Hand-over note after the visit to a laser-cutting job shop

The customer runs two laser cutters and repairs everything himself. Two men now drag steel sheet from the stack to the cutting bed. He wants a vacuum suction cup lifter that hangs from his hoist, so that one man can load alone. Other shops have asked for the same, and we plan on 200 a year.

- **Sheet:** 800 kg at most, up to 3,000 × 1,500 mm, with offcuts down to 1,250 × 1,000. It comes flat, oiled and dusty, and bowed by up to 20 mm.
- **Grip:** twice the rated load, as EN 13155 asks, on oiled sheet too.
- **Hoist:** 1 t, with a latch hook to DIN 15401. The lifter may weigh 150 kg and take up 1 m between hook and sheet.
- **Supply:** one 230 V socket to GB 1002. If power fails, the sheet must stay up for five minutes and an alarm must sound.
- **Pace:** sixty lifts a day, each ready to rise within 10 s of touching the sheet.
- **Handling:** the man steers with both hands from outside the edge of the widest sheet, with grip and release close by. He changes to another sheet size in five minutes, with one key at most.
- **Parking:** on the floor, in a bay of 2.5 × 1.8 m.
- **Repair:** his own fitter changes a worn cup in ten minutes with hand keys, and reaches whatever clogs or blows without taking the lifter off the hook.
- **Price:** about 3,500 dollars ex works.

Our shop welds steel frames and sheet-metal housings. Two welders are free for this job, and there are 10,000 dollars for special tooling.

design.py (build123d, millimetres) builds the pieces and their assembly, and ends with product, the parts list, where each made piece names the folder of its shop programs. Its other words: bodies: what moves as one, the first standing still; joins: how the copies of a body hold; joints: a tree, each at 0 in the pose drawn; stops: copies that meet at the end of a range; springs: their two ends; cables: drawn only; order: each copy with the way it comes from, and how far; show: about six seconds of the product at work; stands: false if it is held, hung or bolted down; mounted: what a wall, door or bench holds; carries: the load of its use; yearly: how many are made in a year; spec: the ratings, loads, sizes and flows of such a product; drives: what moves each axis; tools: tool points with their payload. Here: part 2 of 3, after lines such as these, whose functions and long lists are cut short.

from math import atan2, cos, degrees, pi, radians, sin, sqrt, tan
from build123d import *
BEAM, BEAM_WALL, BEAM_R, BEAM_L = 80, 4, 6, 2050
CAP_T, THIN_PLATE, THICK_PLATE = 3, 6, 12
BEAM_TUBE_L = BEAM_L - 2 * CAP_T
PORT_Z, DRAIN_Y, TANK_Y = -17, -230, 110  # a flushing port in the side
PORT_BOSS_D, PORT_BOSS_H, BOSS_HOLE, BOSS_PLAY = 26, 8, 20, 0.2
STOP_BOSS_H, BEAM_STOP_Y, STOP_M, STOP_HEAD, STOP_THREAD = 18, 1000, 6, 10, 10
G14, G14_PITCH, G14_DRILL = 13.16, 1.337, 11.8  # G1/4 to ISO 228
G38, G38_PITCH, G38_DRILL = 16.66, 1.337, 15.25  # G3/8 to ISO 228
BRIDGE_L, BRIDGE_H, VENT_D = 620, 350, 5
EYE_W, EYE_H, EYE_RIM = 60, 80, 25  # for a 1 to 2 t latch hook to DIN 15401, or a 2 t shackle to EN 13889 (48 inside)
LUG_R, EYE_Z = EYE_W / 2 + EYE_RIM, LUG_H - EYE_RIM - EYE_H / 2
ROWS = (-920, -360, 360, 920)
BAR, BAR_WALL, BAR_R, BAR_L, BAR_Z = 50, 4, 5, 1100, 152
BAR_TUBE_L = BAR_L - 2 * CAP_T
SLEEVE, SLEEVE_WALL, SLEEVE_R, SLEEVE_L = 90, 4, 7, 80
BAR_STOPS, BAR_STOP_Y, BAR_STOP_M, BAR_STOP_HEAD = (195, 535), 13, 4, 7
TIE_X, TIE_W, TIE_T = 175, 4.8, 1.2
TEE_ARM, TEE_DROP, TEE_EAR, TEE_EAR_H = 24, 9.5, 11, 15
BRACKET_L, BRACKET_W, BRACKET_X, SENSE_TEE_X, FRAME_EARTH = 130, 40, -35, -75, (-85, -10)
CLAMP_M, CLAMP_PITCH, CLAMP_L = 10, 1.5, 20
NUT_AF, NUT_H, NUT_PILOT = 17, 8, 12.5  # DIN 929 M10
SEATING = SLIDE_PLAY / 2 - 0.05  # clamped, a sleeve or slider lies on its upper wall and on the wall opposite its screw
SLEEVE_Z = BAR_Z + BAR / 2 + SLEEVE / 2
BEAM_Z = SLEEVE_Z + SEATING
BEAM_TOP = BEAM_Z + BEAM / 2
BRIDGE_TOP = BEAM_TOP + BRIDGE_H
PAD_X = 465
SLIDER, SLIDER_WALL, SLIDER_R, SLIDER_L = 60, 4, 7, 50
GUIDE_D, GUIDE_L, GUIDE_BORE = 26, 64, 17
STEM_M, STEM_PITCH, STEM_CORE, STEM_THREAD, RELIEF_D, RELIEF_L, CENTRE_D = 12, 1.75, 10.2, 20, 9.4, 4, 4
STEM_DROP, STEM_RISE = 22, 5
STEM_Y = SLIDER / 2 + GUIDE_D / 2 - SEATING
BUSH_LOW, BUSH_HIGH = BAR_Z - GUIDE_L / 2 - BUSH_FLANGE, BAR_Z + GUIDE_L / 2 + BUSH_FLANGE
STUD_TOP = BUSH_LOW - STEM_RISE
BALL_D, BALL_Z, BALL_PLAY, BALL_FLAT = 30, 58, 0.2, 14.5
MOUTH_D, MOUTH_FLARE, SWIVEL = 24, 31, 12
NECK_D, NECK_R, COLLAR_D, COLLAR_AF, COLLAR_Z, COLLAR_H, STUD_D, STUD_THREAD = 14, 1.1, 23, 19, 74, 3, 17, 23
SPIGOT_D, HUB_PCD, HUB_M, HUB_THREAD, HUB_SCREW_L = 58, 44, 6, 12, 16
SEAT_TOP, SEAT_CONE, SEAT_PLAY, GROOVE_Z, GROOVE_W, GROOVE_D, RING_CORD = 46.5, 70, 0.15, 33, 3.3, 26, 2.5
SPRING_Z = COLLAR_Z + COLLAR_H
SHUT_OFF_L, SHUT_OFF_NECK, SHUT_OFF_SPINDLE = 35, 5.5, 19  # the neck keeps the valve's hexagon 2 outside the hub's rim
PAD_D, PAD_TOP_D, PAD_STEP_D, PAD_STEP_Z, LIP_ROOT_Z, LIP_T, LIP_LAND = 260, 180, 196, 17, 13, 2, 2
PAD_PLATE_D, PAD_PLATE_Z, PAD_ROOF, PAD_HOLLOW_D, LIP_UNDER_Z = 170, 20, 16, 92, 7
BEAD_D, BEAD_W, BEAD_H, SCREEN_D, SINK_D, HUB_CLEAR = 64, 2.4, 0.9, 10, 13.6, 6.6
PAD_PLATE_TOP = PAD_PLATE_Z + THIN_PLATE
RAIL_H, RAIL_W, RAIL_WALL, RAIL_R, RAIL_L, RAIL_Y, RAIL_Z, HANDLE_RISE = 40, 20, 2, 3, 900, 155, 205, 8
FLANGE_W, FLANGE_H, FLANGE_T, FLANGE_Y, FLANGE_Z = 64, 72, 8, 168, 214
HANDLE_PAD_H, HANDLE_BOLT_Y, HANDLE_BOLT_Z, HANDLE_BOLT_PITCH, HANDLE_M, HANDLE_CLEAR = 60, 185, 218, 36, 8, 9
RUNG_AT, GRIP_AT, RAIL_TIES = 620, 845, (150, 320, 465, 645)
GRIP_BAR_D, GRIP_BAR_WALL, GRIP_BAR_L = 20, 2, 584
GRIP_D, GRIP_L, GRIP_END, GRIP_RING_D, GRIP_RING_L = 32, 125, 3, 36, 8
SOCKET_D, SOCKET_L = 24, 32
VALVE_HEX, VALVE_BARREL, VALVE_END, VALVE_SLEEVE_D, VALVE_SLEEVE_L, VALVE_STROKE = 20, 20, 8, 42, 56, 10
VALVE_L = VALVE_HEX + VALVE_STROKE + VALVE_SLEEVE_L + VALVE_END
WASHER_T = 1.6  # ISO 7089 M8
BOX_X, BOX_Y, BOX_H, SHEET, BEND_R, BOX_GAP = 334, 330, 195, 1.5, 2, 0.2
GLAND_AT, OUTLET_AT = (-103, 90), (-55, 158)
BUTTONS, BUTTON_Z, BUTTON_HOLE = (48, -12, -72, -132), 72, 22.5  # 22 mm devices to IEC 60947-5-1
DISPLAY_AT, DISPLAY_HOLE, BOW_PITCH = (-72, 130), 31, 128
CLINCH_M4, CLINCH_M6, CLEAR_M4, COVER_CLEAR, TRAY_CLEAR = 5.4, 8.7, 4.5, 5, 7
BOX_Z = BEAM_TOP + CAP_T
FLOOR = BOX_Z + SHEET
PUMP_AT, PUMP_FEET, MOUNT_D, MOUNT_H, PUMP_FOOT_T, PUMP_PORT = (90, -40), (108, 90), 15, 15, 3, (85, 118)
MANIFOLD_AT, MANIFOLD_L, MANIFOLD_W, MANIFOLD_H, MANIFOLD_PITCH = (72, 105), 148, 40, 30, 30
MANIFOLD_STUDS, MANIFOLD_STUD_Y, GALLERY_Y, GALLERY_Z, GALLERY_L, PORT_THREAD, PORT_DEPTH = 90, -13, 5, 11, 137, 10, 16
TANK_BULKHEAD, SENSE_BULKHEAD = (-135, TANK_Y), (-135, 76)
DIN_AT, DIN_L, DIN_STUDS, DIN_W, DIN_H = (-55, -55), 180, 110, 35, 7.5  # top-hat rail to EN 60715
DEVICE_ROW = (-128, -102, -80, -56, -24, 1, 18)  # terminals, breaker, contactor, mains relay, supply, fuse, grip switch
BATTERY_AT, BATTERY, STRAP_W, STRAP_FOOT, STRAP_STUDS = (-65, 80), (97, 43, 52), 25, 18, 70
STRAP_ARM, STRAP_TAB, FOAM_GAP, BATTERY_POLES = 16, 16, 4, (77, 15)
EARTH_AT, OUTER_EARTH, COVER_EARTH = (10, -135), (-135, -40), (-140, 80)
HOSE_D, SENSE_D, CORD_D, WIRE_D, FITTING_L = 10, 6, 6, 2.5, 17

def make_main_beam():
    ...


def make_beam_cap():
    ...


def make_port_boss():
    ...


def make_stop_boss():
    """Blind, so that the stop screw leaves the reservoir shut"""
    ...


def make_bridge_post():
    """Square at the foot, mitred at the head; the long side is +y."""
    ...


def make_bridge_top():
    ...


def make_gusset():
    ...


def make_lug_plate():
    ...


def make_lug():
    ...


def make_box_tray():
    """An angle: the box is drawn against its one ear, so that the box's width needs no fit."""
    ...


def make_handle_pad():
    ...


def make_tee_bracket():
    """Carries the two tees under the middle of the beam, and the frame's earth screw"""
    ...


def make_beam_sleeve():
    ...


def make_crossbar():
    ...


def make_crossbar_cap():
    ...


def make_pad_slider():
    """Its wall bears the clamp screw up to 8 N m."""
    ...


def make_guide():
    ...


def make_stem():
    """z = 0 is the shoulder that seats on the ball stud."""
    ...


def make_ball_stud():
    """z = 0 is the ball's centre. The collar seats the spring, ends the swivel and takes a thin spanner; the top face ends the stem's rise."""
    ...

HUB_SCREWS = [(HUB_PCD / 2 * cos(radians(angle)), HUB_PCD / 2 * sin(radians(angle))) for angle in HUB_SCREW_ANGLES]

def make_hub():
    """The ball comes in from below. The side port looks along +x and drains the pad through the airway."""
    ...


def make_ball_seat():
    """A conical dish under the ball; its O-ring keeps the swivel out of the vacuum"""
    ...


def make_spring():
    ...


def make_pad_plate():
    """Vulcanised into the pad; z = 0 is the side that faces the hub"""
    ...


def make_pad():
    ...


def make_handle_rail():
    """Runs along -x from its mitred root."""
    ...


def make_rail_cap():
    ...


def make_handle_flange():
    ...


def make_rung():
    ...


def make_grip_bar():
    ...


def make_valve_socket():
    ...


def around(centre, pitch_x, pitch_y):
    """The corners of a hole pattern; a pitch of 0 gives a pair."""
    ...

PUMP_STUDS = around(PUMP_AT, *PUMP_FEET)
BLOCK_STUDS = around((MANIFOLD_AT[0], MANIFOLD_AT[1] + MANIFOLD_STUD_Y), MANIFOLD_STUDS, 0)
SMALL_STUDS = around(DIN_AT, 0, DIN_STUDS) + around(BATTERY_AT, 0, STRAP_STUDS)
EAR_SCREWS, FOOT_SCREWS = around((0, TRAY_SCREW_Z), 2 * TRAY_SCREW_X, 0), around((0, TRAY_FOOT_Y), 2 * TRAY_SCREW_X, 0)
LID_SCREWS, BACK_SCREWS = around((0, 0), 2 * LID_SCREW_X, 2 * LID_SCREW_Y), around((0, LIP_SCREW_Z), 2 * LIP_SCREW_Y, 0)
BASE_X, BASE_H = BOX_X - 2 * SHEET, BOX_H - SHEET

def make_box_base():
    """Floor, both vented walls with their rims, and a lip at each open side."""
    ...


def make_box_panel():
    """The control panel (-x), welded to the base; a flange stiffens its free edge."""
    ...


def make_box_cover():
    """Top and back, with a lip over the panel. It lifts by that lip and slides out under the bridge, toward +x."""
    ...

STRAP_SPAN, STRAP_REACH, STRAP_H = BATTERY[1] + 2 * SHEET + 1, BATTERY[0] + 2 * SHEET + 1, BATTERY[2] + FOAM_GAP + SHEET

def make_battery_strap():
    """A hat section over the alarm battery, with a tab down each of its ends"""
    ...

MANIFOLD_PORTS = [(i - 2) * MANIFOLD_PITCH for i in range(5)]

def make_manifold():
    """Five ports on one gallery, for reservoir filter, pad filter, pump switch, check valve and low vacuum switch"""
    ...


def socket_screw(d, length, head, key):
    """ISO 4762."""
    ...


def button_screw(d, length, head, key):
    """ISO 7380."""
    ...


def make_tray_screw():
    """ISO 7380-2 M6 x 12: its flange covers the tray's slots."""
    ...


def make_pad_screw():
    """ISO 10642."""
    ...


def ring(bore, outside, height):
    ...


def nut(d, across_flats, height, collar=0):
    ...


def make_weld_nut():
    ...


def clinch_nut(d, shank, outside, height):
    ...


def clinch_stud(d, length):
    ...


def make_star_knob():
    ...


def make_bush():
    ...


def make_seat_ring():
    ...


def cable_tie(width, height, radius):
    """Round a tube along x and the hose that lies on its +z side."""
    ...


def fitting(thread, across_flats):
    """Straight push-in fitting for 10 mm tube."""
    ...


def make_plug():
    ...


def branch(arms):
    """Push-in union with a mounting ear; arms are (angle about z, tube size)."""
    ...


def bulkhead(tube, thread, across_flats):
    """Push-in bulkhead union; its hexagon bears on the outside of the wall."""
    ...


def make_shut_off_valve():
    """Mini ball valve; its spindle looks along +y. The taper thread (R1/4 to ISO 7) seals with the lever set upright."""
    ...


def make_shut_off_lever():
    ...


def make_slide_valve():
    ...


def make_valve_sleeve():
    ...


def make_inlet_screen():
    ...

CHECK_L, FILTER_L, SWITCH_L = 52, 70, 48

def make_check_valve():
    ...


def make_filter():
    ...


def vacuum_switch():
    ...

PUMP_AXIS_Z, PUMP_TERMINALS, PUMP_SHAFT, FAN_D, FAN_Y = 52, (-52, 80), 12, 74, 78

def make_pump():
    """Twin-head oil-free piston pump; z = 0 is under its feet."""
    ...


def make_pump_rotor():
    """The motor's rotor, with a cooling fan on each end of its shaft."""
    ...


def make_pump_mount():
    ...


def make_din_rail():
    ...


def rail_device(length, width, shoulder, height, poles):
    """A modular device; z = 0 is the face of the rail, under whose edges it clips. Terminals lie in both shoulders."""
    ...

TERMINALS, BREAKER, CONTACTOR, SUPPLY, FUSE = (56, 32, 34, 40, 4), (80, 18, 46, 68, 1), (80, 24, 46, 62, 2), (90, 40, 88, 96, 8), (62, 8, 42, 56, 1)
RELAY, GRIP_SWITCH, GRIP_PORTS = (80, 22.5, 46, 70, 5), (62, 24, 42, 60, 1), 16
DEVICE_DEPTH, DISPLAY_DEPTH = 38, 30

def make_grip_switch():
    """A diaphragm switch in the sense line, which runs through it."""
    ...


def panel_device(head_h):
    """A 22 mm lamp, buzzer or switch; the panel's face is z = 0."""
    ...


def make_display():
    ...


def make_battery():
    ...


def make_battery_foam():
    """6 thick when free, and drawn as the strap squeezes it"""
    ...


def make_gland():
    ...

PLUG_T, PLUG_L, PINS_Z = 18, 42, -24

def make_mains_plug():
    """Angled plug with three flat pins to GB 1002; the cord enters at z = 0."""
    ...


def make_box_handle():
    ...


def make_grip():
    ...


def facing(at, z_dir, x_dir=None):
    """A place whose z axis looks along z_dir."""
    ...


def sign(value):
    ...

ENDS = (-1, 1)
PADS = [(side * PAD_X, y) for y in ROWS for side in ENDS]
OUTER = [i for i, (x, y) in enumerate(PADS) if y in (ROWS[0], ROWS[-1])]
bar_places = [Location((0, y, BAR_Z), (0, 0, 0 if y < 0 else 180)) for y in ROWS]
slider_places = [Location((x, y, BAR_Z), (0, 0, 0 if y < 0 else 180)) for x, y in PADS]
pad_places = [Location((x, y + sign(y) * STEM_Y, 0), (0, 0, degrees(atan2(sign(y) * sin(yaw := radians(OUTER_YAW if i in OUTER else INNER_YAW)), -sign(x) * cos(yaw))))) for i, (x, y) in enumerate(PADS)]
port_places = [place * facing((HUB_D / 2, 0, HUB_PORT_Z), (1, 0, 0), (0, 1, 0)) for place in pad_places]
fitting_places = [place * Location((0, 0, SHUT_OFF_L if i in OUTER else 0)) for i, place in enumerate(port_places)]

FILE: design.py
lever_places = [port_places[i] * facing((0, 9.6, SHUT_OFF_SPINDLE), (0, 1, 0)) for i in OUTER]
handle_place = Location((-BEAM / 2 - THICK_PLATE - FLANGE_T, 0, RAIL_Z), (0, HANDLE_RISE, 0))
valve_place = handle_place * facing((-RUNG_AT - SOCKET_L / 2, 0, 0), (-1, 0, 0))
valve_fitting_places = [valve_place * Location((0, 0, VALVE_L)), handle_place * facing((-RUNG_AT + SOCKET_L / 2, 0, 0), (1, 0, 0))]
grip_places = [handle_place * facing((-GRIP_AT, end * (GRIP_BAR_L / 2 + GRIP_END - GRIP_L), 0), (0, end, 0)) for end in ENDS]
handle_bolt_places = [facing((-BEAM / 2 - THICK_PLATE - FLANGE_T, y, z), (-1, 0, 0)) for y, z in around((0, HANDLE_BOLT_Z), 2 * HANDLE_BOLT_Y, HANDLE_BOLT_PITCH)]
boss_places = [facing((side * BEAM / 2, y, BEAM_Z + PORT_Z), (side, 0, 0)) for side, y in ((1, DRAIN_Y), (-1, TANK_Y))] + [facing((0, DRAIN_Y, BEAM_Z - BEAM / 2), (0, 0, -1))]
flush_port, tank_port, drain_port = [place * Location((0, 0, PORT_BOSS_H)) for place in boss_places]
beam_stop_places = [facing((0, end * BEAM_STOP_Y, BEAM_Z - BEAM / 2), (0, 0, -1)) for end in ENDS]
tray_screw_places = [facing((x, -BOX_Y / 2, BOX_Z + z), (0, -1, 0)) for x, z in EAR_SCREWS] + [facing((*at, BOX_Z), (0, 0, -1)) for at in FOOT_SCREWS]
cover_screw_places = [Location((*at, BOX_Z + BOX_H)) for at in LID_SCREWS] + [facing((BOX_X / 2, y, BOX_Z + z), (1, 0, 0)) for y, z in BACK_SCREWS]
panel_places = [facing((-BOX_X / 2, y, BOX_Z + BUTTON_Z), (-1, 0, 0)) for y in BUTTONS]
display_place = facing((-BOX_X / 2, DISPLAY_AT[0], BOX_Z + DISPLAY_AT[1]), (-1, 0, 0))
gland_place, outlet_place = [facing((x, -BOX_Y / 2, BOX_Z + z), (0, -1, 0)) for x, z in (GLAND_AT, OUTLET_AT)]
tank_place, sense_place = [facing((*at, BOX_Z), (0, 0, -1)) for at in (TANK_BULKHEAD, SENSE_BULKHEAD)]
pump_place = Location((*PUMP_AT, FLOOR + MOUNT_H))
rotor_place = pump_place * facing((0, 0, PUMP_AXIS_Z), (0, 1, 0))
inlet_place = pump_place * facing((0, *PUMP_PORT), (0, 1, 0))
manifold_place = Location((*MANIFOLD_AT, FLOOR))
manifold_ports = [manifold_place * Location((x, GALLERY_Y, MANIFOLD_H)) for x in MANIFOLD_PORTS]
terminals_place, breaker_place, contactor_place, relay_place, supply_place, fuse_place, grip_switch_place = [Location((DIN_AT[0], y, FLOOR + DIN_H)) for y in DEVICE_ROW]
battery_place = Location((*BATTERY_AT, FLOOR))
earth_places = [Location((*EARTH_AT, FLOOR)), facing((BASE_X / 2, COVER_EARTH[0], BOX_Z + COVER_EARTH[1]), (-1, 0, 0), (0, 1, 0)), facing((*OUTER_EARTH, BOX_Z), (0, 0, -1))]
frame_earth_place = Location((*FRAME_EARTH, BEAM_Z - BEAM / 2))
BRACKET_Z = BEAM_Z - BEAM / 2 - THIN_PLATE
TEE_Z, FEED_Z, PLUG_AT = BAR_Z - BAR / 2 - TEE_DROP, BRACKET_Z - TEE_DROP, (BEAM / 2 + 10, -190, BRIDGE_TOP + PLUG_L)
tee_places = [bar_places[i] * Location((0, 0, TEE_Z - BAR_Z)) for i in (0, 3)] + [Location((0, 0, FEED_Z), (0, 0, 90))]
cross_places = [bar_places[i] * Location((0, 0, TEE_Z - BAR_Z)) for i in (1, 2)]
sense_tee_place = Location((SENSE_TEE_X, 0, FEED_Z))
row_unions = [tee_places[0], *cross_places, tee_places[1]]
INSIDE = Location((0, 0, -SHEET), (180, 0, 0))

if __name__ == "__main__":
    beam_cap, port_boss, stop_boss, post, gusset = make_beam_cap(), make_port_boss(), make_stop_boss(), make_bridge_post(), make_gusset()
    handle_pad, sleeve, crossbar, bar_cap, slider, guide = make_handle_pad(), make_beam_sleeve(), make_crossbar(), make_crossbar_cap(), make_pad_slider(), make_guide()
    stem, stud, hub, seat, spring, pad_plate, pad = make_stem(), make_ball_stud(), make_hub(), make_ball_seat(), make_spring(), make_pad_plate(), make_pad()
    rail, rail_cap, flange, grip, grip_ring = make_handle_rail(), make_rail_cap(), make_handle_flange(), make_grip(), ring(GRIP_D - 6, GRIP_RING_D, GRIP_RING_L)
    weld_nut, knob, bush, seat_ring, pad_screw, screen = make_weld_nut(), make_star_knob(), make_bush(), make_seat_ring(), make_pad_screw(), make_inlet_screen()
    clamp_screw, stop_screw, handle_screw = socket_screw(CLAMP_M, CLAMP_L, 16, 8), socket_screw(STOP_M, 8, STOP_HEAD, 5), socket_screw(HANDLE_M, 20, 13, 6)
    tray_screw, cover_screw, slider_stop = make_tray_screw(), button_screw(4, 8, 7.6, 2.5), socket_screw(BAR_STOP_M, 6, BAR_STOP_HEAD, 3)
    washer, air_filter, switch = ring(8.4, 16, WASHER_T), make_filter(), vacuum_switch()
    tray_nut, cover_nut, nut_m4, nut_m5 = clinch_nut(6, CLINCH_M6, 11, 4), clinch_nut(4, CLINCH_M4, 7.9, 2), nut(4, 7, 3.2), nut(5, 8, 4.7, 1.5)
    short_stud, long_stud, small_stud, earth_stud = clinch_stud(5, 8), clinch_stud(5, 40), clinch_stud(4, 8), clinch_stud(4, 12)
    small_fitting, large_fitting, plug, shut_off, lever = fitting(G14, 17), fitting(G38, 19), make_plug(), make_shut_off_valve(), make_shut_off_lever()
    tee, cross = branch([(a, HOSE_D) for a in (0, 90, 180)]), branch([(a, HOSE_D) for a in (0, 90, 180, 270)])
    union, union_nut, panel_nut, mount, earth_tag = bulkhead(HOSE_D, 20, 24), nut(20, 24, 4), ring(22, 28, 7), make_pump_mount(), ring(4.3, 12, 0.8)
    bar_tie, rail_tie, tee_screw = cable_tie(BAR, BAR, BAR_R), cable_tie(RAIL_W, RAIL_H, RAIL_R), socket_screw(4, 20, 7, 3)

    assembly = Compound(children=[
        Location((0, 0, BEAM_Z)) * make_main_beam(),  # Main beam-1
        *[facing((0, end * BEAM_TUBE_L / 2, BEAM_Z), (0, end, 0)) * beam_cap for end in ENDS],  # Beam cap
        *[place * port_boss for place in boss_places],  # Port boss
        *[place * stop_boss for place in beam_stop_places],  # Stop boss
        *[Location((0, end * (BRIDGE_L - BEAM) / 2, BEAM_TOP), (0, 0, 90 - 90 * end)) * post for end in ENDS],  # Bridge post
        Location((0, 0, BRIDGE_TOP - BEAM / 2)) * make_bridge_top(),  # Bridge top-1
        *[facing((-end * THIN_PLATE / 2, end * (BRIDGE_L / 2 - BEAM), BRIDGE_TOP - BEAM), (end, 0, 0), (0, -end, 0)) * gusset for end in ENDS],  # Gusset
        Location((0, 0, BRIDGE_TOP)) * make_lug_plate(),  # Lug plate-1
        facing((-THICK_PLATE / 2, 0, BRIDGE_TOP + THIN_PLATE), (1, 0, 0), (0, 1, 0)) * make_lug(),  # Lug-1
        Location((0, 0, BEAM_TOP)) * make_box_tray(),  # Box tray-1
        *[facing((-BEAM / 2, end * FLANGE_Y, HANDLE_BOLT_Z), (-1, 0, 0), (0, end, 0)) * handle_pad for end in ENDS],  # Handle pad
        *[Location((SEATING, y, SLEEVE_Z)) * sleeve for y in ROWS],  # Beam sleeve
        *[place * crossbar for place in bar_places],  # Crossbar
        *[facing((sign(x) * BAR_TUBE_L / 2, y, BAR_Z), (sign(x), 0, 0)) * bar_cap for x, y in PADS],  # Crossbar cap
        *[place * Location((0, SEATING, -SEATING)) * slider for place in slider_places],  # Pad slider
        *[place * Location((0, -STEM_Y, 0)) * guide for place in slider_places],  # Guide
        *[place * facing((0, SEATING + SLIDER / 2, -SEATING), (0, 1, 0)) * weld_nut for place in slider_places],  # Weld nut
        *[facing((SEATING + SLEEVE / 2, y, SLEEVE_Z), (1, 0, 0)) * weld_nut for y in ROWS],  # Weld nut
        *[facing((BEAM / 2 + CLAMP_L, y, SLEEVE_Z), (1, 0, 0)) * knob for y in ROWS],  # Star knob
        *[place * facing((0, BAR / 2 + CLAMP_L, -SEATING), (0, 1, 0)) * clamp_screw for place in slider_places],  # Clamp screw
        *[place * facing((side * x, BAR_STOP_Y, -BAR / 2), (0, 0, -1)) * slider_stop for y, place in zip(ROWS, bar_places) for side in (sign(y), -sign(y)) for x in BAR_STOPS],  # Slider stop
        *[place * stop_screw for place in beam_stop_places],  # Stop screw
        *[place * facing((0, -STEM_Y, end * GUIDE_L / 2), (0, 0, end)) * bush for place in slider_places for end in ENDS],  # Guide bush
        *[place * Location((0, 0, STUD_TOP)) * stem for place in pad_places],  # Stem
        *[place * Location((0, 0, BALL_Z)) * stud for place in pad_places],  # Ball stud
        *[place * Location((0, 0, SPRING_Z)) * spring for place in pad_places],  # Spring
        *[place * hub for place in pad_places],  # Hub
        *[place * seat for place in pad_places],  # Ball seat
        *[place * Location((0, 0, GROOVE_Z)) * seat_ring for place in pad_places],  # Seat ring
        *[place * facing((0, 0, PAD_PLATE_TOP), (0, 0, -1)) * pad_plate for place in pad_places],  # Pad plate
        *[place * pad for place in pad_places],  # Pad
        *[place * facing((*at, PAD_PLATE_Z + SINK_D / 2 - 1.12 * HUB_M), (0, 0, -1)) * pad_screw for place in pad_places for at in HUB_SCREWS],  # Pad screw
        *[place * Location((HUB_PCD / 2, 0, PAD_PLATE_Z)) * screen for place in pad_places],  # Inlet screen
        *[port_places[i] * shut_off for i in OUTER],  # Shut-off valve
        *[place * lever for place in lever_places],  # Shut-off lever
        *[place * small_fitting for place in (*fitting_places, tank_port, inlet_place)],  # Hose fitting
        *[place * plug for place in (flush_port, drain_port, manifold_place * facing((-MANIFOLD_L / 2, GALLERY_Y, GALLERY_Z), (-1, 0, 0)))],  # Blanking plug
        *[place * tee for place in tee_places],  # Hose tee
        *[place * cross for place in cross_places],  # Hose cross
        sense_tee_place * branch([(0, HOSE_D), (90, SENSE_D), (180, HOSE_D)]),  # Reducing tee-1
        Location((0, 0, BRACKET_Z)) * make_tee_bracket(),  # Tee bracket-1
        *[place * facing((TEE_EAR, TEE_EAR, TEE_DROP - TEE_EAR_H), (0, 0, -1)) * tee_screw for place in (*row_unions, tee_places[2], sense_tee_place)],  # Tee screw
        *[Location((sign(x) * TIE_X, y, BAR_Z), (0, 180, 0)) * bar_tie for x, y in PADS],  # Crossbar tie
        *[handle_place * Location((0, end * RAIL_Y, 0)) * rail for end in ENDS],  # Handle rail
        *[handle_place * facing((-RAIL_L, end * RAIL_Y, 0), (-1, 0, 0)) * rail_cap for end in ENDS],  # Rail cap
        *[facing((-BEAM / 2 - THICK_PLATE - FLANGE_T * (end > 0), end * FLANGE_Y, FLANGE_Z), (end, 0, 0), (0, end, 0)) * flange for end in ENDS],  # Handle flange
        handle_place * Location((-RUNG_AT, 0, 0)) * make_rung(),  # Rung-1
        handle_place * facing((-GRIP_AT, 0, 0), (0, 1, 0)) * make_grip_bar(),  # Grip bar-1
        handle_place * facing((-RUNG_AT, 0, 0), (1, 0, 0)) * make_valve_socket(),  # Valve socket-1
        *[place * grip for place in grip_places],  # Grip
        *[place * Location((0, 0, z)) * grip_ring for place in grip_places for z in (0, GRIP_L - GRIP_RING_L)],  # Grip ring
        *[place * washer for place in handle_bolt_places],  # Handle washer
        *[place * Location((0, 0, WASHER_T)) * handle_screw for place in handle_bolt_places],  # Handle screw
        valve_place * make_slide_valve(),  # Slide valve-1
        valve_place * Location((0, 0, VALVE_HEX + VALVE_STROKE)) * make_valve_sleeve(),  # Valve sleeve-1
        *[place * large_fitting for place in valve_fitting_places],  # Valve fitting
        *[handle_place * Location((-at, -RAIL_Y, 0)) * rail_tie for at in RAIL_TIES],  # Rail tie
        Location((0, 0, BOX_Z)) * make_box_base(),  # Box base-1
        Location((0, 0, BOX_Z)) * make_box_panel(),  # Box panel-1
        Location((0, 0, BOX_Z)) * make_box_cover(),  # Box cover-1
        *[place * INSIDE * tray_nut for place in tray_screw_places],  # Tray nut
        *[place * Location((0, 0, CAP_T)) * tray_screw for place in tray_screw_places],  # Tray screw
        *[place * Location((0, 0, -SHEET)) * INSIDE * cover_nut for place in cover_screw_places],  # Cover nut
        *[place * cover_screw for place in cover_screw_places],  # Cover screw
        *[facing((*at, BOX_Z + BASE_H), (0, 0, -1)) * cover_screw for at in around((0, 0), 0, BOW_PITCH)],  # Cover screw
        Location((0, 0, BOX_Z + BOX_H)) * make_box_handle(),  # Box handle-1
        *[Location((*at, BOX_Z)) * short_stud for at in PUMP_STUDS],  # Pump stud
        *[Location((*at, BOX_Z)) * long_stud for at in BLOCK_STUDS],  # Manifold stud
        *[Location((*at, BOX_Z)) * small_stud for at in SMALL_STUDS],  # Floor stud
        *[place * Location((0, 0, -SHEET)) * earth_stud for place in earth_places],  # Earth stud
        *[place * earth_tag for place in (*earth_places, frame_earth_place)],  # Earth tag
        frame_earth_place * Location((0, 0, 0.8)) * button_screw(4, 6, 7.6, 2.5),  # Earth screw-1
        *[Location((*at, FLOOR + z)) * nut_m4 for at, z in zip(SMALL_STUDS, (1, 1, SHEET, SHEET))],  # Small nut
        *[place * Location((0, 0, 0.8)) * nut_m4 for place in earth_places],  # Small nut
        *[Location((*at, FLOOR)) * mount for at in PUMP_STUDS],  # Pump mount
        pump_place * make_pump(),  # Vacuum pump-1
        rotor_place * make_pump_rotor(),  # Pump rotor-1
        *[Location((*at, FLOOR + MOUNT_H + PUMP_FOOT_T)) * nut_m5 for at in PUMP_STUDS],  # Lock nut
        *[Location((*at, FLOOR + MANIFOLD_H)) * nut_m5 for at in BLOCK_STUDS],  # Lock nut
        manifold_place * make_manifold(),  # Manifold-1
        *[place * air_filter for place in manifold_ports[:2]],  # Filter
        manifold_ports[2] * switch,  # Pump switch-1
        manifold_ports[3] * make_check_valve(),  # Check valve-1
        manifold_ports[4] * switch,  # Low vacuum switch-1
        *[place * union for place in (outlet_place, tank_place)],  # Bulkhead union
        *[place * INSIDE * union_nut for place in (outlet_place, tank_place)],  # Union nut
        sense_place * bulkhead(SENSE_D, 14, 17),  # Sense union-1
        sense_place * INSIDE * nut(14, 17, 4),  # Sense union nut-1
        gland_place * make_gland(),  # Cord gland-1
        gland_place * INSIDE * nut(16, 19, 4),  # Gland nut-1
        Location((*DIN_AT, FLOOR)) * make_din_rail(),  # DIN rail-1
        terminals_place * rail_device(*TERMINALS),  # Terminal block-1
        breaker_place * rail_device(*BREAKER),  # Circuit breaker-1
        contactor_place * rail_device(*CONTACTOR),  # Contactor-1
        relay_place * rail_device(*RELAY),  # Mains relay-1
        supply_place * rail_device(*SUPPLY),  # Power supply-1
        fuse_place * rail_device(*FUSE),  # Battery fuse-1
        grip_switch_place * make_grip_switch(),  # Grip switch-1
        battery_place * make_battery(),  # Battery-1
        battery_place * Location((0, 0, STRAP_H - SHEET)) * make_battery_foam(),  # Battery foam-1
        battery_place * make_battery_strap(),  # Battery strap-1
        panel_places[0] * panel_device(12),  # Safe lamp-1
        panel_places[1] * panel_device(20),  # Alarm switch-1
        panel_places[2] * panel_device(13),  # Buzzer-1
        panel_places[3] * panel_device(15),  # Stop switch-1
        *[place * INSIDE * panel_nut for place in panel_places],  # Panel nut
        display_place * make_display(),  # Vacuum display-1
        Location(PLUG_AT) * make_mains_plug(),  # Mains plug-1
    ])


# ---------------------------------------------------------------- hoses and wires

def station(body, at, way):
    return [body, [round(v, 2) for v in Vector(at)], [round(v, 4) for v in Vector(way).normalized()]]


def mouth(body, place, at, way=1):
    """A station on a fitting or terminal, at a point of its own; way is 1 to run along its z axis and -1 against it."""
    spot = Plane(place * Location(at if isinstance(at, tuple) else (0, 0, at)))
    return station(body, spot.origin, spot.z_dir * way)


def arm(body, place, angle, way=1):
    """A station on one arm of a tee or cross."""
    return mouth(body, place * Location((0, 0, 0), (0, 0, angle)) * Location((0, 0, 0), (0, 90, 0)), TEE_ARM, way)


def on_handle(at, way):
    spot = handle_place * Location(at)
    return station("frame", spot.position, (spot * Location(way)).position - spot.position)


def hose(*through, d=HOSE_D):
    return {"d": d, "finish": "#0b3fd0 plastic", "through": list(through)}


def wire(colour, start, end, top):
    """An arch inside the box. A lead from the panel first turns up behind it."""
    ends = []
    for _, at, way in (start, end):
        foot = Vector(at) + (Vector(14, 0, 14) if way[0] > 0.5 else Vector())
        ends.append((Vector(at), Vector(way), foot))
    span = Vector(ends[1][2].X - ends[0][2].X, ends[1][2].Y - ends[0][2].Y)
    along, r = span.normalized(), min(span.length / 2, 14)
    halves = []
    for (at, way, foot), toward in zip(ends, (along, -along)):
        rise = Vector(0, 0, sign(BOX_Z + top - foot.Z))
        corner = Vector(foot.X, foot.Y, BOX_Z + top)
        half = [(at, way), (foot, rise), (corner - rise * r, rise), (corner + toward * r, toward)]
        halves.append([s for k, s in enumerate(half) if k == 0 or (s[0] - half[k - 1][0]).length > 1])
    if span.length - 2 * r < 1:
        halves[1].pop()
    return lead(colour, *[station("frame", at, way) for at, way in halves[0]], *[station("frame", at, -way) for at, way in halves[1][::-1]])


def pole(place, device, side, number, way=1):
    length, width, shoulder, _, poles = device
    return mouth("frame", place, (side * 0.375 * length, (number - (poles - 1) / 2) * width / poles, shoulder), way)


def panel_pole(number, side):
    return mouth("frame", panel_places[number], (0, 6 * side, -DEVICE_DEPTH), -1)


def display_pole(number):
    return mouth("frame", display_place, (-8, (-13, -8, 8, 13)[number], -DISPLAY_DEPTH), -1)


def pump_pole(number):
    return mouth("frame", pump_place, (PUMP_TERMINALS[0] - 6, 12 * (number - 1), PUMP_TERMINALS[1]))


def earth_pole(place, way=1):
    return mouth("frame", place, (-5.6, 0, 0.8), way)


def lead(colour, *through):
    return {"d": WIRE_D, "finish": f"{colour} plastic", "through": list(through)}


def coil(*spine):
    """The cord's curled length, four stations a turn round a spine."""
    path = Edge.make_spline([Vector(p) for p in spine])
    count, side, stations = 4 * round(path.length / COIL_PITCH), Vector(0, 0, 1), []
    for k in range(count + 1):
        ahead = path.tangent_at(k / count)
        side = (side - ahead * side.dot(ahead)).normalized()
        out = side * cos(k * pi / 2) + ahead.cross(side) * sin(k * pi / 2)
        stations.append(station("frame", path.position_at(k / count) + out * COIL_R, ahead.cross(out) * (2 * pi * COIL_R) + ahead * COIL_PITCH))
    return stations


COIL_R, COIL_PITCH, SHEATH_END, HOSE_SWING = 10, 7, 14, (60, 35, 10, 25)
LID, EYE = BOX_Z + BOX_H, BRIDGE_TOP + THIN_PLATE + EYE_Z - EYE_H / 4
ON_RAIL, UNDER_BAR = (RAIL_H + HOSE_D) / 2, BAR_Z - (BAR + HOSE_D) / 2

mains_cord = {"d": CORD_D, "finish": "black rubber", "through": [
    mouth("frame", gland_place, -SHEATH_END), mouth("frame", gland_place, 25),
    station("frame", (-92, -212, 400), (0.35, 0, 1)), station("frame", (-62, -190, 455), (0.2, 0.6, 1)),
    *coil((-66, -160, LID + 16), (-120, -148, LID + 16), (-172, -140, LID + 15), (-202, -175, LID + 20), (-160, -212, 532), (-115, -215, 580), (-80, -210, 625), (-40, -200, 660),
          (0, -178, 690), (25, -128, EYE - 10), (31, -65, EYE + 2), (20, -6, EYE + 6), (-16, -4, EYE + 8), (-30, -35, EYE + 18), (-28, -70, EYE + 28))[:-1],
    station("frame", (-18, -100, 730), (0.15, -1, -0.1)), station("frame", (-8, -135, 728), (0.5, -1, -0.2)), station("frame", (36, -185, 695), (0.6, -0.3, -1)), mouth("plug", Location(PLUG_AT), 0, -1), mouth("plug", Location(PLUG_AT), 10 - PLUG_L, -1)]}

supply_hoses = [
    hose(mouth("frame", inlet_place, FITTING_L), mouth("frame", manifold_ports[3], CHECK_L, -1)),
    hose(mouth("frame", manifold_ports[0], FILTER_L), station("frame", (-30, 130, BOX_Z + 145), (-1, 0.35, 0)), station("frame", (-120, 125, BOX_Z + 95), (-0.6, -0.4, -1)),
         mouth("frame", tank_place, 3 - FITTING_L)),
    hose(mouth("frame", tank_place, FITTING_L - 3), mouth("frame", tank_port, FITTING_L, -1)),
    hose(mouth("frame", manifold_ports[1], FILTER_L), station("frame", (30, 45, BOX_Z + 172), (-0.25, -1, 0)), mouth("frame", outlet_place, 3 - FITTING_L)),
    hose(mouth("frame", outlet_place, FITTING_L - 3), station("frame", (-70, -300, 375), (-0.08, -1, -0.8)), station("frame", (-68, -375, 275), (0.15, -0.1, -1)),
         station("frame", (-56, -330, 222), (0, 1, 0)), station("frame", (-100, -240, 240), (-0.75, 1, 0.2)),
         *[on_handle((-at, -RAIL_Y, ON_RAIL), (-1, 0, 0)) for at in (*RAIL_TIES, 735)],
         on_handle((-820, -75, 17), (0, 1, -0.3)), mouth("frame", valve_fitting_places[0], FITTING_L, -1)),
    hose(mouth("frame", valve_fitting_places[1], FITTING_L), station("frame", (-465, 0, 226), (1, 0, -0.6)), station("frame", (-280, 0, 150), (1, 0, 0)), arm("frame", sense_tee_place, 180, -1)),
    hose(arm("frame", sense_tee_place, 0), arm("frame", tee_places[2], 90, -1)),
    hose(arm("frame", sense_tee_place, 90), mouth("frame", sense_place, FITTING_L - 3, -1), d=SENSE_D),
    hose(mouth("frame", sense_place, 3 - FITTING_L, -1), station("frame", (-99, 46, BOX_Z + 112), (1, -0.85, 0)), mouth("frame", grip_switch_place, (-GRIP_PORTS / 2, 0, GRIP_SWITCH[3]), -1), d=SENSE_D),
    hose(mouth("frame", grip_switch_place, (GRIP_PORTS / 2, 0, GRIP_SWITCH[3])), station("frame", (-52, -30, BOX_Z + 138), (-0.25, -1, 0.15)),
         mouth("frame", display_place, (8, 0, -DISPLAY_DEPTH)), d=SENSE_D)]

# Each inner crossbar is fed by a heat-set spiral tube whose axis lies along the beam, so that sliding opens its turns.
# The tube is 1.24 m long; its ends are 0.61 m apart at the end of the range, and 0.83 m if the sleeves are pushed together
SPIRAL_Y, SPIRAL_Z, SPIRAL_R, SPIRAL_PITCH, SPIRAL_TURNS = 85, 122, 32, 28, 5


def spiral(end, body):
    """Four stations a turn; the outer half goes with the crossbar."""
    count, stations = 4 * SPIRAL_TURNS, []
    for k in range(count + 1):
        angle = (k + 1) * pi / 2
        at = (end * SPIRAL_R * sin(angle), end * (SPIRAL_Y + SPIRAL_PITCH * k / 4), SPIRAL_Z + SPIRAL_R * cos(angle))
        stations.append(station(body if 2 * k > count else "frame", at, (end * SPIRAL_R * cos(angle), end * SPIRAL_PITCH / (2 * pi), -SPIRAL_R * sin(angle))))
    return stations


beam_hoses = []
for side, end in enumerate(ENDS):
    inner, outer = f"crossbar {2 + side}", f"crossbar {1 + 3 * side}"
    beam_hoses += [
        hose(arm("frame", tee_places[2], 90 - 90 * end), *spiral(end, inner), station(inner, (end * 20, end * 265, 92), (-0.4 * end, end, 0.05)), arm(inner, cross_places[side], 90, -1)),
        hose(arm(inner, cross_places[side], 270), station("frame", (-46, end * 600, 180), (-0.15, end, 0.6)), station("frame", (-53, end * 720, 228), (0, end, 0)),
             station("frame", (-46, end * 815, 165), (0.3, 0.6 * end, -1)), arm(outer, tee_places[side], 90, -1))]

BOW_STEP, BOW_SAG, BOW_LEAN = (TIE_X - TEE_ARM) / 4, 60, radians(35)  # a bow under the crossbar pays out through the tie as the pad slides outward
BOW_TURN, BOW_WAY = 2 * atan2(BOW_SAG / 2, BOW_STEP), Vector(0, sin(BOW_LEAN), -cos(BOW_LEAN))
pad_hoses = [
    hose(arm(f"crossbar {i // 2 + 1}", row_unions[i // 2], 0 if x * y < 0 else 180),
         *[station(f"crossbar {i // 2 + 1}", Vector(sign(x) * (TEE_ARM + (2 - k) * BOW_STEP), y, UNDER_BAR) + BOW_WAY * (BOW_SAG / (1 + abs(k))),
                   Vector(sign(x) * cos(k * BOW_TURN), 0, 0) + BOW_WAY * sin(k * BOW_TURN)) for k in (1, 0, -1)],
         station(f"crossbar {i // 2 + 1}", (sign(x) * TIE_X, y, UNDER_BAR), (sign(x), 0, 0)),
         station(f"crossbar {i // 2 + 1}", (sign(x) * 270, y + sign(y) * HOSE_SWING[i // 2], 78), (sign(x), sign(y) * HOSE_SWING[i // 2] / 75, -0.7)),
         mouth(f"pad {i + 1}", fitting_places[i], FITTING_L, -1)) for i, (x, y) in enumerate(PADS)]

# Rail 230 V, 4 A: plug, cord, terminal block, breaker, stop switch; from there to the mains relay's coil, to the supply, and through the contactor to the pump (180 W, 0.9 A, 3 A at the start).
# The stop switch cuts all three and vents nothing. Earth goes to box, cover, pump and supply, and from a stud under the box to the frame.
# Rail 13.8 V, 1.9 A: from the supply, which floats the alarm battery through a 2 A fuse, to the control line (0.3 A), by the alarm switch or by the grip switch that bridges it.
# The grip switch shuts as soon as the pads hold any vacuum, so that pump, display and buzzer can't be switched off under a sheet. Switched off and released, nothing draws on the battery.
# Pump: control line, mains relay 11-14, pump switch (on at -74, off at -80 kPa in the reservoir), contactor's coil.
# Safe lamp: output 1 of the display (pads beyond -70 kPa), mains relay 21-24. It is dark whenever the pump has no power.
# Buzzer, by any of four: output 2 of the display (a window, pads between -3 and -70 kPa, so silent when they are vented); the low vacuum switch (reservoir short of -60 kPa, without the display);
# mains relay 11-12 (plug out, breaker tripped or stop pressed); the supply's contact for a low, dead or disconnected battery. Pressing stop with the lifter on tests buzzer and battery.
switch_poles, low_poles = [[mouth("frame", manifold_ports[n], (0, 6 * side, SWITCH_L)) for side in ENDS] for n in (2, 4)]
battery_poles = [mouth("frame", battery_place, (side * BATTERY_POLES[0] / 2, BATTERY_POLES[1], BATTERY[2] + 6)) for side in ENDS]

relay = {name: pole(relay_place, RELAY, 1, n) for n, name in enumerate((14, 11, 12, 21, 24))} | {name: pole(relay_place, RELAY, -1, n) for name, n in (("A1", 0), ("A2", 3))}
supply = {name: pole(supply_place, SUPPLY, 1, n) for n, name in enumerate(("0 V", "0 V panel", "fault in", "fault out", "plus panel", "plus", "battery plus", "battery minus"))}
supply |= {name: pole(supply_place, SUPPLY, -1, n) for name, n in (("L", 0), ("N", 3), ("PE", 6))}
COVER_SLACK = ((-8, 45, 0, -1), (15, 20, 1, 0), (135, 20, 1, 0), (150, 35, 0, 1), (135, 50, -1, 0), (30, 50, -1, 0), (15, 65, 0, 1), (30, 80, 1, 0))  # the cover's earth lead lets it slide right out
wires = [
    *[lead(colour, mouth("frame", gland_place, (1.5 * cos(n * 2 * pi / 3), 1.5 * sin(n * 2 * pi / 3), -SHEATH_END), -1), pole(terminals_place, TERMINALS, -1, n, -1))
      for n, colour in enumerate(("brown", "blue", "green"), 1)],
    wire("brown", pole(terminals_place, TERMINALS, 1, 1), pole(breaker_place, BREAKER, 1, 0), 85),
    wire("brown", pole(breaker_place, BREAKER, -1, 0), panel_pole(3, -1), 112),
    wire("brown", panel_pole(3, 1), pole(contactor_place, CONTACTOR, -1, 0), 106),
    wire("brown", pole(contactor_place, CONTACTOR, -1, 0), relay["A1"], 80),
    wire("brown", relay["A1"], supply["L"], 114),
    wire("brown", pole(contactor_place, CONTACTOR, 1, 0), pump_pole(0), 124),
    wire("blue", pole(terminals_place, TERMINALS, 1, 2), pump_pole(1), 118),
    wire("blue", pole(terminals_place, TERMINALS, -1, 2), relay["A2"], 96),
    wire("blue", relay["A2"], supply["N"], 120),
    wire("green", pole(terminals_place, TERMINALS, 1, 0), earth_pole(earth_places[0]), 76),
    wire("green", pole(terminals_place, TERMINALS, 1, 3), pump_pole(2), 112),
    wire("green", pole(terminals_place, TERMINALS, -1, 3), supply["PE"], 126),
    lead("green", pole(terminals_place, TERMINALS, 1, 0), *[station("frame", (x, -150, BOX_Z + z), (dx, 0, dz)) for x, z, dx, dz in COVER_SLACK], earth_pole(earth_places[1], -1)),
    lead("green", earth_pole(earth_places[2]), earth_pole(frame_earth_place, -1)),
    wire("red", battery_poles[0], pole(fuse_place, FUSE, -1, 0), 80),
    wire("red", pole(fuse_place, FUSE, 1, 0), supply["battery plus"], 112),
    wire("black", supply["battery minus"], battery_poles[1], 118),
    wire("red", supply["plus panel"], panel_pole(1, -1), 150),
    wire("red", supply["plus"], pole(grip_switch_place, GRIP_SWITCH, 1, 0), 124),
    wire("orange", panel_pole(1, 1), pole(grip_switch_place, GRIP_SWITCH, -1, 0), 104),
    wire("orange", panel_pole(1, 1), display_pole(0), 162),
    wire("orange", pole(grip_switch_place, GRIP_SWITCH, -1, 0), relay[11], 116),
    wire("orange", relay[11], supply["fault in"], 128),
    wire("orange", supply["fault in"], low_poles[0], 158),
    wire("violet", relay[14], switch_poles[0], 132),
    wire("violet", switch_poles[1], pole(contactor_place, CONTACTOR, 1, 1), 138),
    wire("black", pole(contactor_place, CONTACTOR, -1, 1), supply["0 V"], 112),
    wire("black", supply["0 V panel"], panel_pole(0, -1), 156),
    wire("black", panel_pole(0, -1), panel_pole(2, 1), 110),
    wire("black", panel_pole(0, -1), display_pole(2), 168),
    wire("white", display_pole(1), relay[21], 150),
    wire("white", relay[24], panel_pole(0, 1), 180),
    wire("yellow", display_pole(3), panel_pole(2, -1), 178),
    wire("yellow", panel_pole(2, -1), relay[12], 120),
    wire("yellow", relay[12], supply["fault out"], 134),
    wire("yellow", supply["fault out"], low_poles[1], 162)]


# ---------------------------------------------------------------- product

def copies(name, first, last=None):
    return [f"{name}-{n}" for n in range(first, (last or first) + 1)]


def made(name, material, finish):
    return {name: {"folder": name.lower().replace(" ", "_"), "material": material, "finish": finish}}


def thread(male, d, pitch, start, end):
    start, end = [p if isinstance(p, tuple) else (0, 0, p) for p in (start, end)]
    return {"male": male, "d": d, "pitch": pitch, "from": list(start), "to": list(end)}


def bought(name, finish, material, grams, *threads):
    return {"bought": name, "finish": finish, "material": material, "grams": grams, **({"threads": list(threads)} if threads else {})}


def put(names, way=None, travel=None, **more):
    return {"put": [names] if isinstance(names, str) else names, **({"from": [round(v, 4) for v in way], "travel": travel} if way is not None else {}), **more}


def axis(place, way=1):
    return tuple(Plane(place).z_dir * way)


STEEL, WHITE, NICKEL = "mild steel S235", "white paint", "nickel"
PUMP = "oil-free piston vacuum pump, motor 230 V 180 W 1400 rpm, 60 L/min, -88 kPa, with capacitor and thermal cut-out"
G14_MALE = thread(True, G14, G14_PITCH, 0, -8)
ROW_N, PAD_N = range(1, len(ROWS) + 1), range(1, len(PADS) + 1)
ABOVE, BELOW = (0, 0, 1), (0, 0, -1)
UNSCREWED = 9 * 360
ON_DIN_RAIL = [f"{name}-1" for name in ("Terminal block", "Circuit breaker", "Contactor", "Mains relay", "Power supply", "Battery fuse", "Grip switch")]

pieces = {}
for name in ("Main beam", "Beam cap", "Port boss", "Stop boss", "Bridge post", "Bridge top", "Gusset", "Lug plate", "Lug", "Box tray", "Handle pad", "Beam sleeve", "Crossbar", "Crossbar cap",
             "Pad slider", "Guide", "Handle rail", "Rail cap", "Handle flange", "Rung", "Grip bar", "Valve socket", "Tee bracket"):
    pieces |= made(name, STEEL, WHITE)
for row in (("Stem", "steel C45", "zinc steel"), ("Ball stud", "steel C45", "zinc steel"), ("Spring", "spring steel", "zinc steel"), ("Hub", "free-cutting steel 11SMnPb30", "yellow zinc"),
            ("Ball seat", "acetal (POM)", "white plastic"), ("Pad plate", STEEL, "zinc steel"), ("Pad", "rubber NBR", "black rubber"), ("Box base", "steel DC01", WHITE),
            ("Box panel", "steel DC01", WHITE), ("Box cover", "steel DC01", WHITE), ("Battery strap", "steel DC01", "zinc steel"), ("Manifold", "aluminium 6061-T6", "aluminium")):
    pieces |= made(*row)
pieces["Stem"]["threads"] = [thread(True, STEM_M, STEM_PITCH, -RELIEF_L, -STEM_THREAD)]
pieces["Ball stud"]["threads"] = [thread(False, STEM_M, STEM_PITCH, STUD_TOP - BALL_Z, STUD_TOP - BALL_Z - STUD_THREAD)]
pieces |= {name: {"bought": size, "finish": "zinc steel"} for name, size in {
    "Clamp screw": "ISO4762 M10x20", "Stop screw": "ISO4762 M6x8", "Slider stop": "ISO4762 M4x6", "Earth screw": "ISO7380 M4x6",
    "Handle screw": "ISO4762 M8x20", "Handle washer": "ISO7089 M8", "Pad screw": "ISO10642 M6x16",
    "Tee screw": "ISO4762 M4x20", "Cover screw": "ISO7380 M4x8", "Tray nut": "CLINCH M6", "Cover nut": "CLINCH M4", "Small nut": "ISO4032 M4", "Lock nut": "ISO7040 M5",
    "Pump stud": "STUD M5x8", "Manifold stud": "STUD M5x40", "Floor stud": "STUD M4x8", "Earth stud": "STUD M4x12"}.items()}
pieces |= {
    "Seat ring": {"bought": "ORING 26x2.5", "material": "rubber NBR"},
    "Cord gland": {"bought": "GLAND M16", "finish": "dark grey plastic"},
    "Weld nut": bought("DIN 929 M10 weld nut", WHITE, STEEL, 10, thread(False, CLAMP_M, CLAMP_PITCH, NUT_H, -1.2)),
    "Tray screw": bought("flanged button head screw M6 x 12 to ISO 7380-2", "zinc steel", "bolt steel 23MnB4", 4, thread(True, 6, 1, 0, -12)),
    "Star knob": bought("star knob 45 with steel stud M10 x 20", "black plastic", "PA6-GF30", 45, thread(True, CLAMP_M, CLAMP_PITCH, 0, -CLAMP_L)),
    "Guide bush": bought("flanged PTFE-lined plain bush 15 x 17 x 17", "bronze", "phosphor bronze", 8),
    "Inlet screen": bought("press-in inlet screen 10, 60 mesh", "stainless steel", "stainless steel 304", 1),
    "Shut-off valve": bought("mini ball valve, long R1/4 male to G1/4 female", NICKEL, "brass CW617N", 55, G14_MALE, thread(False, G14, G14_PITCH, SHUT_OFF_L, SHUT_OFF_L - 10)),
    "Shut-off lever": bought("mini ball valve, long R1/4 male to G1/4 female", "black plastic", "PA6-GF30", 3),
    "Hose fitting": bought("push-in fitting R1/4 for 10 mm tube", NICKEL, "brass CW617N", 22, G14_MALE),
    "Valve fitting": bought("push-in fitting R3/8 for 10 mm tube", NICKEL, "brass CW617N", 28, thread(True, G38, G38_PITCH, 0, -8)),
    "Blanking plug": bought("hexagon plug G1/4 with sealing ring", NICKEL, "brass CW617N", 20, thread(True, G14, G14_PITCH, 0, -6)),
    "Hose tee": bought("push-in tee for 10 mm tube", "black plastic", "PBT-GF30", 20),
    "Hose cross": bought("push-in cross for 10 mm tube", "black plastic", "PBT-GF30", 26),
    "Reducing tee": bought("push-in reducing tee 10-6-10", "black plastic", "PBT-GF30", 17),
    "Crossbar tie": bought("cable tie 4.8 x 300", "white plastic", "PA6", 2) | {"flexible": True},
    "Rail tie": bought("cable tie 4.8 x 200", "white plastic", "PA6", 1) | {"flexible": True},
    "Grip": bought("push-on rubber grip 20 x 125 with end rings", "black rubber", "rubber", 60),
    "Grip ring": bought("push-on rubber grip 20 x 125 with end rings", "white paint", "aluminium 6061-T6", 9),
    "Slide valve": bought("3/2 hand slide valve G3/8 for vacuum, with detent", NICKEL, "brass CW617N", 150, thread(True, G38, G38_PITCH, 0, -10), thread(False, G38, G38_PITCH, VALVE_L, VALVE_L - 10)),
    "Valve sleeve": bought("3/2 hand slide valve G3/8 for vacuum, with detent", "#0878b8 paint", "aluminium 6061-T6", 110),
    "Box handle": bought("bow handle 128, tapped M4", "chrome", STEEL, 65, *[thread(False, 4, 0.7, (*at, 0), (*at, 9)) for at in around((0, 0), 0, BOW_PITCH)]),
    "Earth tag": bought("ring terminal M4 with toothed washer", "tin", "copper", 0.7),
    "Pump mount": bought("rubber mount 15 x 15, M5 male-female", "black rubber", "rubber NR", 10, thread(False, 5, 0.8, 0, 8), thread(True, 5, 0.8, MOUNT_H, MOUNT_H + 11)),
    "Pump rotor": bought(PUMP, "steel", "steel C45", 1000),
    "Vacuum pump": bought(PUMP, "aluminium", "aluminium A380", 3400, thread(False, G14, G14_PITCH, (0, *PUMP_PORT), (0, PUMP_PORT[0] - 11, PUMP_PORT[1]))),
    "Filter": bought("in-line vacuum filter R1/4 to 10 mm tube, 10 micron, with screw-off bowl", "light grey plastic", "PC", 45, G14_MALE),
    "Pump switch": bought("vacuum switch R1/4, on at -74 and off at -80 kPa, 24 V 2 A", "brass", "brass CW617N", 85, G14_MALE),
    "Low vacuum switch": bought("vacuum switch R1/4, shut short of -60 kPa, 24 V 2 A", "brass", "brass CW617N", 85, G14_MALE),
    "Grip switch": bought("DIN rail diaphragm vacuum switch for 6 mm tube, in line, shut beyond -1 kPa, proof to -100 kPa, 24 V 2 A", "grey plastic", "PA6 V0", 60),
    "Check valve": bought("check valve R1/4 to 10 mm tube, for vacuum", NICKEL, "brass CW617N", 60, G14_MALE),
    "Bulkhead union": bought("push-in bulkhead union M20 x 1 for 10 mm tube", NICKEL, "brass CW617N", 45, thread(True, 20, 1, 0, 3 - FITTING_L)),
    "Union nut": bought("lock nut M20 x 1", NICKEL, "brass CW617N", 6, thread(False, 20, 1, 0, 4)),
    "Sense union": bought("push-in bulkhead union M14 x 1 for 6 mm tube", NICKEL, "brass CW617N", 22, thread(True, 14, 1, 0, 3 - FITTING_L)),
    "Sense union nut": bought("lock nut M14 x 1", NICKEL, "brass CW617N", 3, thread(False, 14, 1, 0, 4)),
    "Gland nut": bought("lock nut M16 x 1.5", "dark grey plastic", "PA6", 1, thread(False, 16, 1.5, 0, 4)),
    "DIN rail": bought("top-hat rail 35 x 7.5 to EN 60715, 180 long", "zinc steel", "galvanised steel DX51D", 60),
    "Terminal block": bought("DIN rail terminal block, 4 ways (PE, L, N, PE; PE ways bonded by the rail), 500 V 24 A", "grey plastic", "PA6 V0", 45),
    "Circuit breaker": bought("DIN rail circuit breaker C4, 230 V 4 A (resettable fuse)", "white plastic", "PA6 V0", 105),
    "Contactor": bought("DIN rail contactor 230 V 16 A, coil 12 V with suppressor", "light grey plastic", "PA6 V0", 130),
    "Mains relay": bought("DIN rail relay, coil 230 V, two changeover contacts 8 A, safely separated", "light grey plastic", "PA6 V0", 80),
    "Power supply": bought("DIN rail power supply 230 V to 13.8 V 40 W, with battery charger, battery test with fault contact, and deep-discharge cut-off", "dark grey plastic", "PC V0", 300),
    "Battery fuse": bought("DIN rail fuse terminal with fuse 5 x 20, T 2 A", "grey plastic", "PA6 V0", 15),
    "Battery foam": bought("self-adhesive EPDM foam pad 25 x 25 x 6", "black foam", "foam", 0.5),
    "Battery": bought("sealed lead-acid battery 12 V 1.3 Ah", "black plastic", "ABS", 570),
    "Safe lamp": bought("22 mm LED signal lamp 12 V", "#12895a plastic", "PC V0", 20, thread(True, 22, 1.5, 0, -14)),
    "Alarm switch": bought("22 mm latching push switch 24 V 3 A", "#a01830 plastic", "PC V0", 25, thread(True, 22, 1.5, 0, -14)),
    "Buzzer": bought("22 mm flashing buzzer 12 V 85 dB", "#d0203c plastic", "PC V0", 22, thread(True, 22, 1.5, 0, -14)),
    "Stop switch": bought("22 mm latching stop switch 250 V 10 A", "#d0203c plastic", "PC V0", 30, thread(True, 22, 1.5, 0, -14)),
    "Panel nut": bought("panel nut M22 x 1.5", "black plastic", "PA6", 2, thread(False, 22, 1.5, 0, 7)),
    "Vacuum display": bought("digital vacuum switch 12 V, 0 to -101 kPa, two PNP outputs with window mode, with panel clip", "light grey plastic", "PBT-GF30", 70),
    "Mains plug": bought("angled mains plug 250 V 10 A to GB 1002, earthed", "#b9b81e plastic", "PVC", 35)}

bodies, joints, stops, springs, joins, order = {"frame": ["Main beam-1"]}, [], [], [], [], []

# MIG fillet welds; those that close the beam are airtight, and those that a sleeve passes are ground flush.
# The reservoir is flushed clean through its side port and drain after tapping, and oiled inside after coating.
# Pipe threads take sealant. Stems, stop, pad, tee and handle screws and the nuts of rail and strap take thread locker. Clamp screws are tightened to 6 N m.
joins += [[a, b, "weld"] for a, b in (
    *[(copy, "Main beam-1") for name in ("Beam cap", "Port boss", "Stop boss", "Bridge post", "Handle pad") for copy in copies(name, 1, 2)], *[(copy, "Main beam-1") for copy in ("Port boss-3", "Box tray-1", "Tee bracket-1")],
    *[(f"{name}-{n}", "Bridge top-1") for name in ("Bridge post", "Gusset") for n in (1, 2)], *[(f"Gusset-{n}", f"Bridge post-{n}") for n in (1, 2)],
    ("Lug plate-1", "Bridge top-1"), ("Lug-1", "Lug plate-1"), ("Valve socket-1", "Rung-1"),
    *[(other, f"Handle rail-{n}") for n in (1, 2) for other in (f"Rail cap-{n}", f"Handle flange-{n}", "Rung-1", "Grip bar-1")])]
order += [
    put("Main beam-1"), *[put(f"Beam cap-{n}", (0, end, 0), 20) for n, end in enumerate(ENDS, 1)],
    *[put(f"Port boss-{n}", axis(place), 20) for n, place in enumerate(boss_places, 1)], put(copies("Stop boss", 1, 2), BELOW, 30),
    put("Box tray-1", ABOVE, 30), put("Tee bracket-1", BELOW, 20), put(copies("Handle pad", 1, 2), (-1, 0, 0), 100), put(copies("Bridge post", 1, 2), ABOVE, 60), put("Bridge top-1", ABOVE, 100),
    put(copies("Gusset", 1, 2), (1, 0, 0), 60), put("Lug plate-1", ABOVE, 20), put("Lug-1", ABOVE, 20)]

for n, (x, y) in enumerate(PADS, 1):
    row, place, port, outer = (n + 1) // 2, pad_places[n - 1], port_places[n - 1], n - 1 in OUTER
    valve = OUTER.index(n - 1) + 1 if outer else None
    centre, inward, screws = [x, y + sign(y) * STEM_Y, BALL_Z], (0, -sign(y), 0), copies("Pad screw", 4 * n - 3, 4 * n)
    lower_bush, upper_bush = copies("Guide bush", 2 * n - 1, 2 * n)
    travel = [BAR_STOPS[0] + (BAR_STOP_HEAD + SLIDER_L) / 2 - PAD_X, BAR_STOPS[1] - (BAR_STOP_HEAD + SLIDER_L) / 2 - PAD_X]
    bodies |= {
        f"slider {n}": [f"Pad slider-{n}", f"Guide-{n}", f"Weld nut-{n}", lower_bush, upper_bush, f"Spring-{n}"],
        f"clamp {n}": [f"Clamp screw-{n}"],
        f"stem {n}": [f"Stem-{n}", f"Ball stud-{n}"],
        f"pad {n}": [f"{name}-{n}" for name in ("Hub", "Ball seat", "Seat ring", "Pad plate", "Pad", "Inlet screen", "Hose fitting")] + screws + [f"Shut-off valve-{valve}"] * outer}
    joints += [
        {"name": f"slider {n}", "type": "slide", "on": f"crossbar {row}", "moves": f"slider {n}", "at": [x, y, BAR_Z], "axis": [sign(x), 0, 0], "range": travel,
         "after": {f"clamp {n}": 360}, "holds_by": [f"Clamp screw-{n}", f"Crossbar-{row}"]},
        {"name": f"clamp {n}", "type": "screw", "on": f"slider {n}", "moves": f"clamp {n}", "at": [x, y, BAR_Z - SEATING], "axis": inward, "pitch": CLAMP_PITCH, "range": [0, UNSCREWED], "comes_out": True},
        {"name": f"stem {n}", "type": "slide", "on": f"slider {n}", "moves": f"stem {n}", "at": [*centre[:2], BAR_Z], "axis": ABOVE, "range": [-STEM_DROP, STEM_RISE], "holds_by": "load"},
        {"name": f"pad {n}", "type": "ball", "on": f"stem {n}", "moves": f"pad {n}", "at": centre, "axis": ABOVE, "holds_by": "load",
         "range": {"tilt": [-SWIVEL, SWIVEL], "lean": [-SWIVEL, SWIVEL], "turn": [-30, 30]}}]
    stops += [{"joint": f"slider {n}", "at": at, "between": [f"Pad slider-{n}", f"Slider stop-{2 * n - 1 + k}"]} for k, at in enumerate(travel)]
    stops += [{"joint": f"stem {n}", "at": -STEM_DROP, "between": [f"Stem-{n}", upper_bush]}, {"joint": f"stem {n}", "at": STEM_RISE, "between": [f"Ball stud-{n}", lower_bush]}]
    springs.append({"copy": f"Spring-{n}", "from": [f"stem {n}", [*centre[:2], SPRING_Z]], "to": [f"slider {n}", [*centre[:2], BUSH_LOW]]})
    joins += [[f"Guide-{n}", f"Pad slider-{n}", "weld"], [f"Weld nut-{n}", f"Pad slider-{n}", "weld"], [f"Crossbar cap-{n}", f"Crossbar-{row}", "weld"],
              [lower_bush, f"Guide-{n}", "press"], [upper_bush, f"Guide-{n}", "press"], [f"Inlet screen-{n}", f"Pad plate-{n}", "press"],
              [f"Pad-{n}", f"Pad plate-{n}", "overmould"], [f"Crossbar tie-{n}", f"Crossbar-{row}", "tie"]]
    if outer:
        lever_place = lever_places[valve - 1]
        bodies[f"shut-off {valve}"] = [f"Shut-off lever-{valve}"]
        joints.append({"name": f"shut-off {valve}", "type": "hinge", "on": f"pad {n}", "moves": f"shut-off {valve}", "at": list(lever_place.position), "axis": ABOVE, "range": [0, 90],
                       "holds_by": [f"Shut-off lever-{valve}", f"Shut-off valve-{valve}"]})
    order += [
        {"group": f"cup {n}", "steps": [put(f"Pad plate-{n}"), put(f"Pad-{n}", ABOVE, 30), put(f"Inlet screen-{n}", BELOW, 30)]},
        {"group": f"seat {n}", "steps": [put(f"Ball seat-{n}"), put(f"Seat ring-{n}", BELOW, 15)]},
        {"group": f"swivel {n}", "steps": [
            put(f"Hub-{n}"), *[put([f"Shut-off valve-{valve}", f"Shut-off lever-{valve}"], axis(port), 15)] * outer, put(f"Hose fitting-{n}", axis(port), 15),  # before the pad, for room to turn them
            put(f"Ball stud-{n}", BELOW, 100), put(f"@seat {n}", BELOW, 30), put(f"@cup {n}", BELOW, 20), put(screws, BELOW, 45), put(f"Spring-{n}", ABOVE, 50)]},
        {"group": f"slider {n}", "steps": [
            put(f"Pad slider-{n}"), put(f"Guide-{n}", (0, sign(y), 0), 20), put(f"Weld nut-{n}", inward, 20), put(lower_bush, BELOW, 25), put(upper_bush, ABOVE, 25),
            put(f"@swivel {n}", BELOW, 30), put(f"Stem-{n}", ABOVE, 110)]}]  # the ball is greased; the stem is tightened to 20 N m against the collar's flats

PADS_MEET = ROWS[1] - ROWS[0] - PAD_D
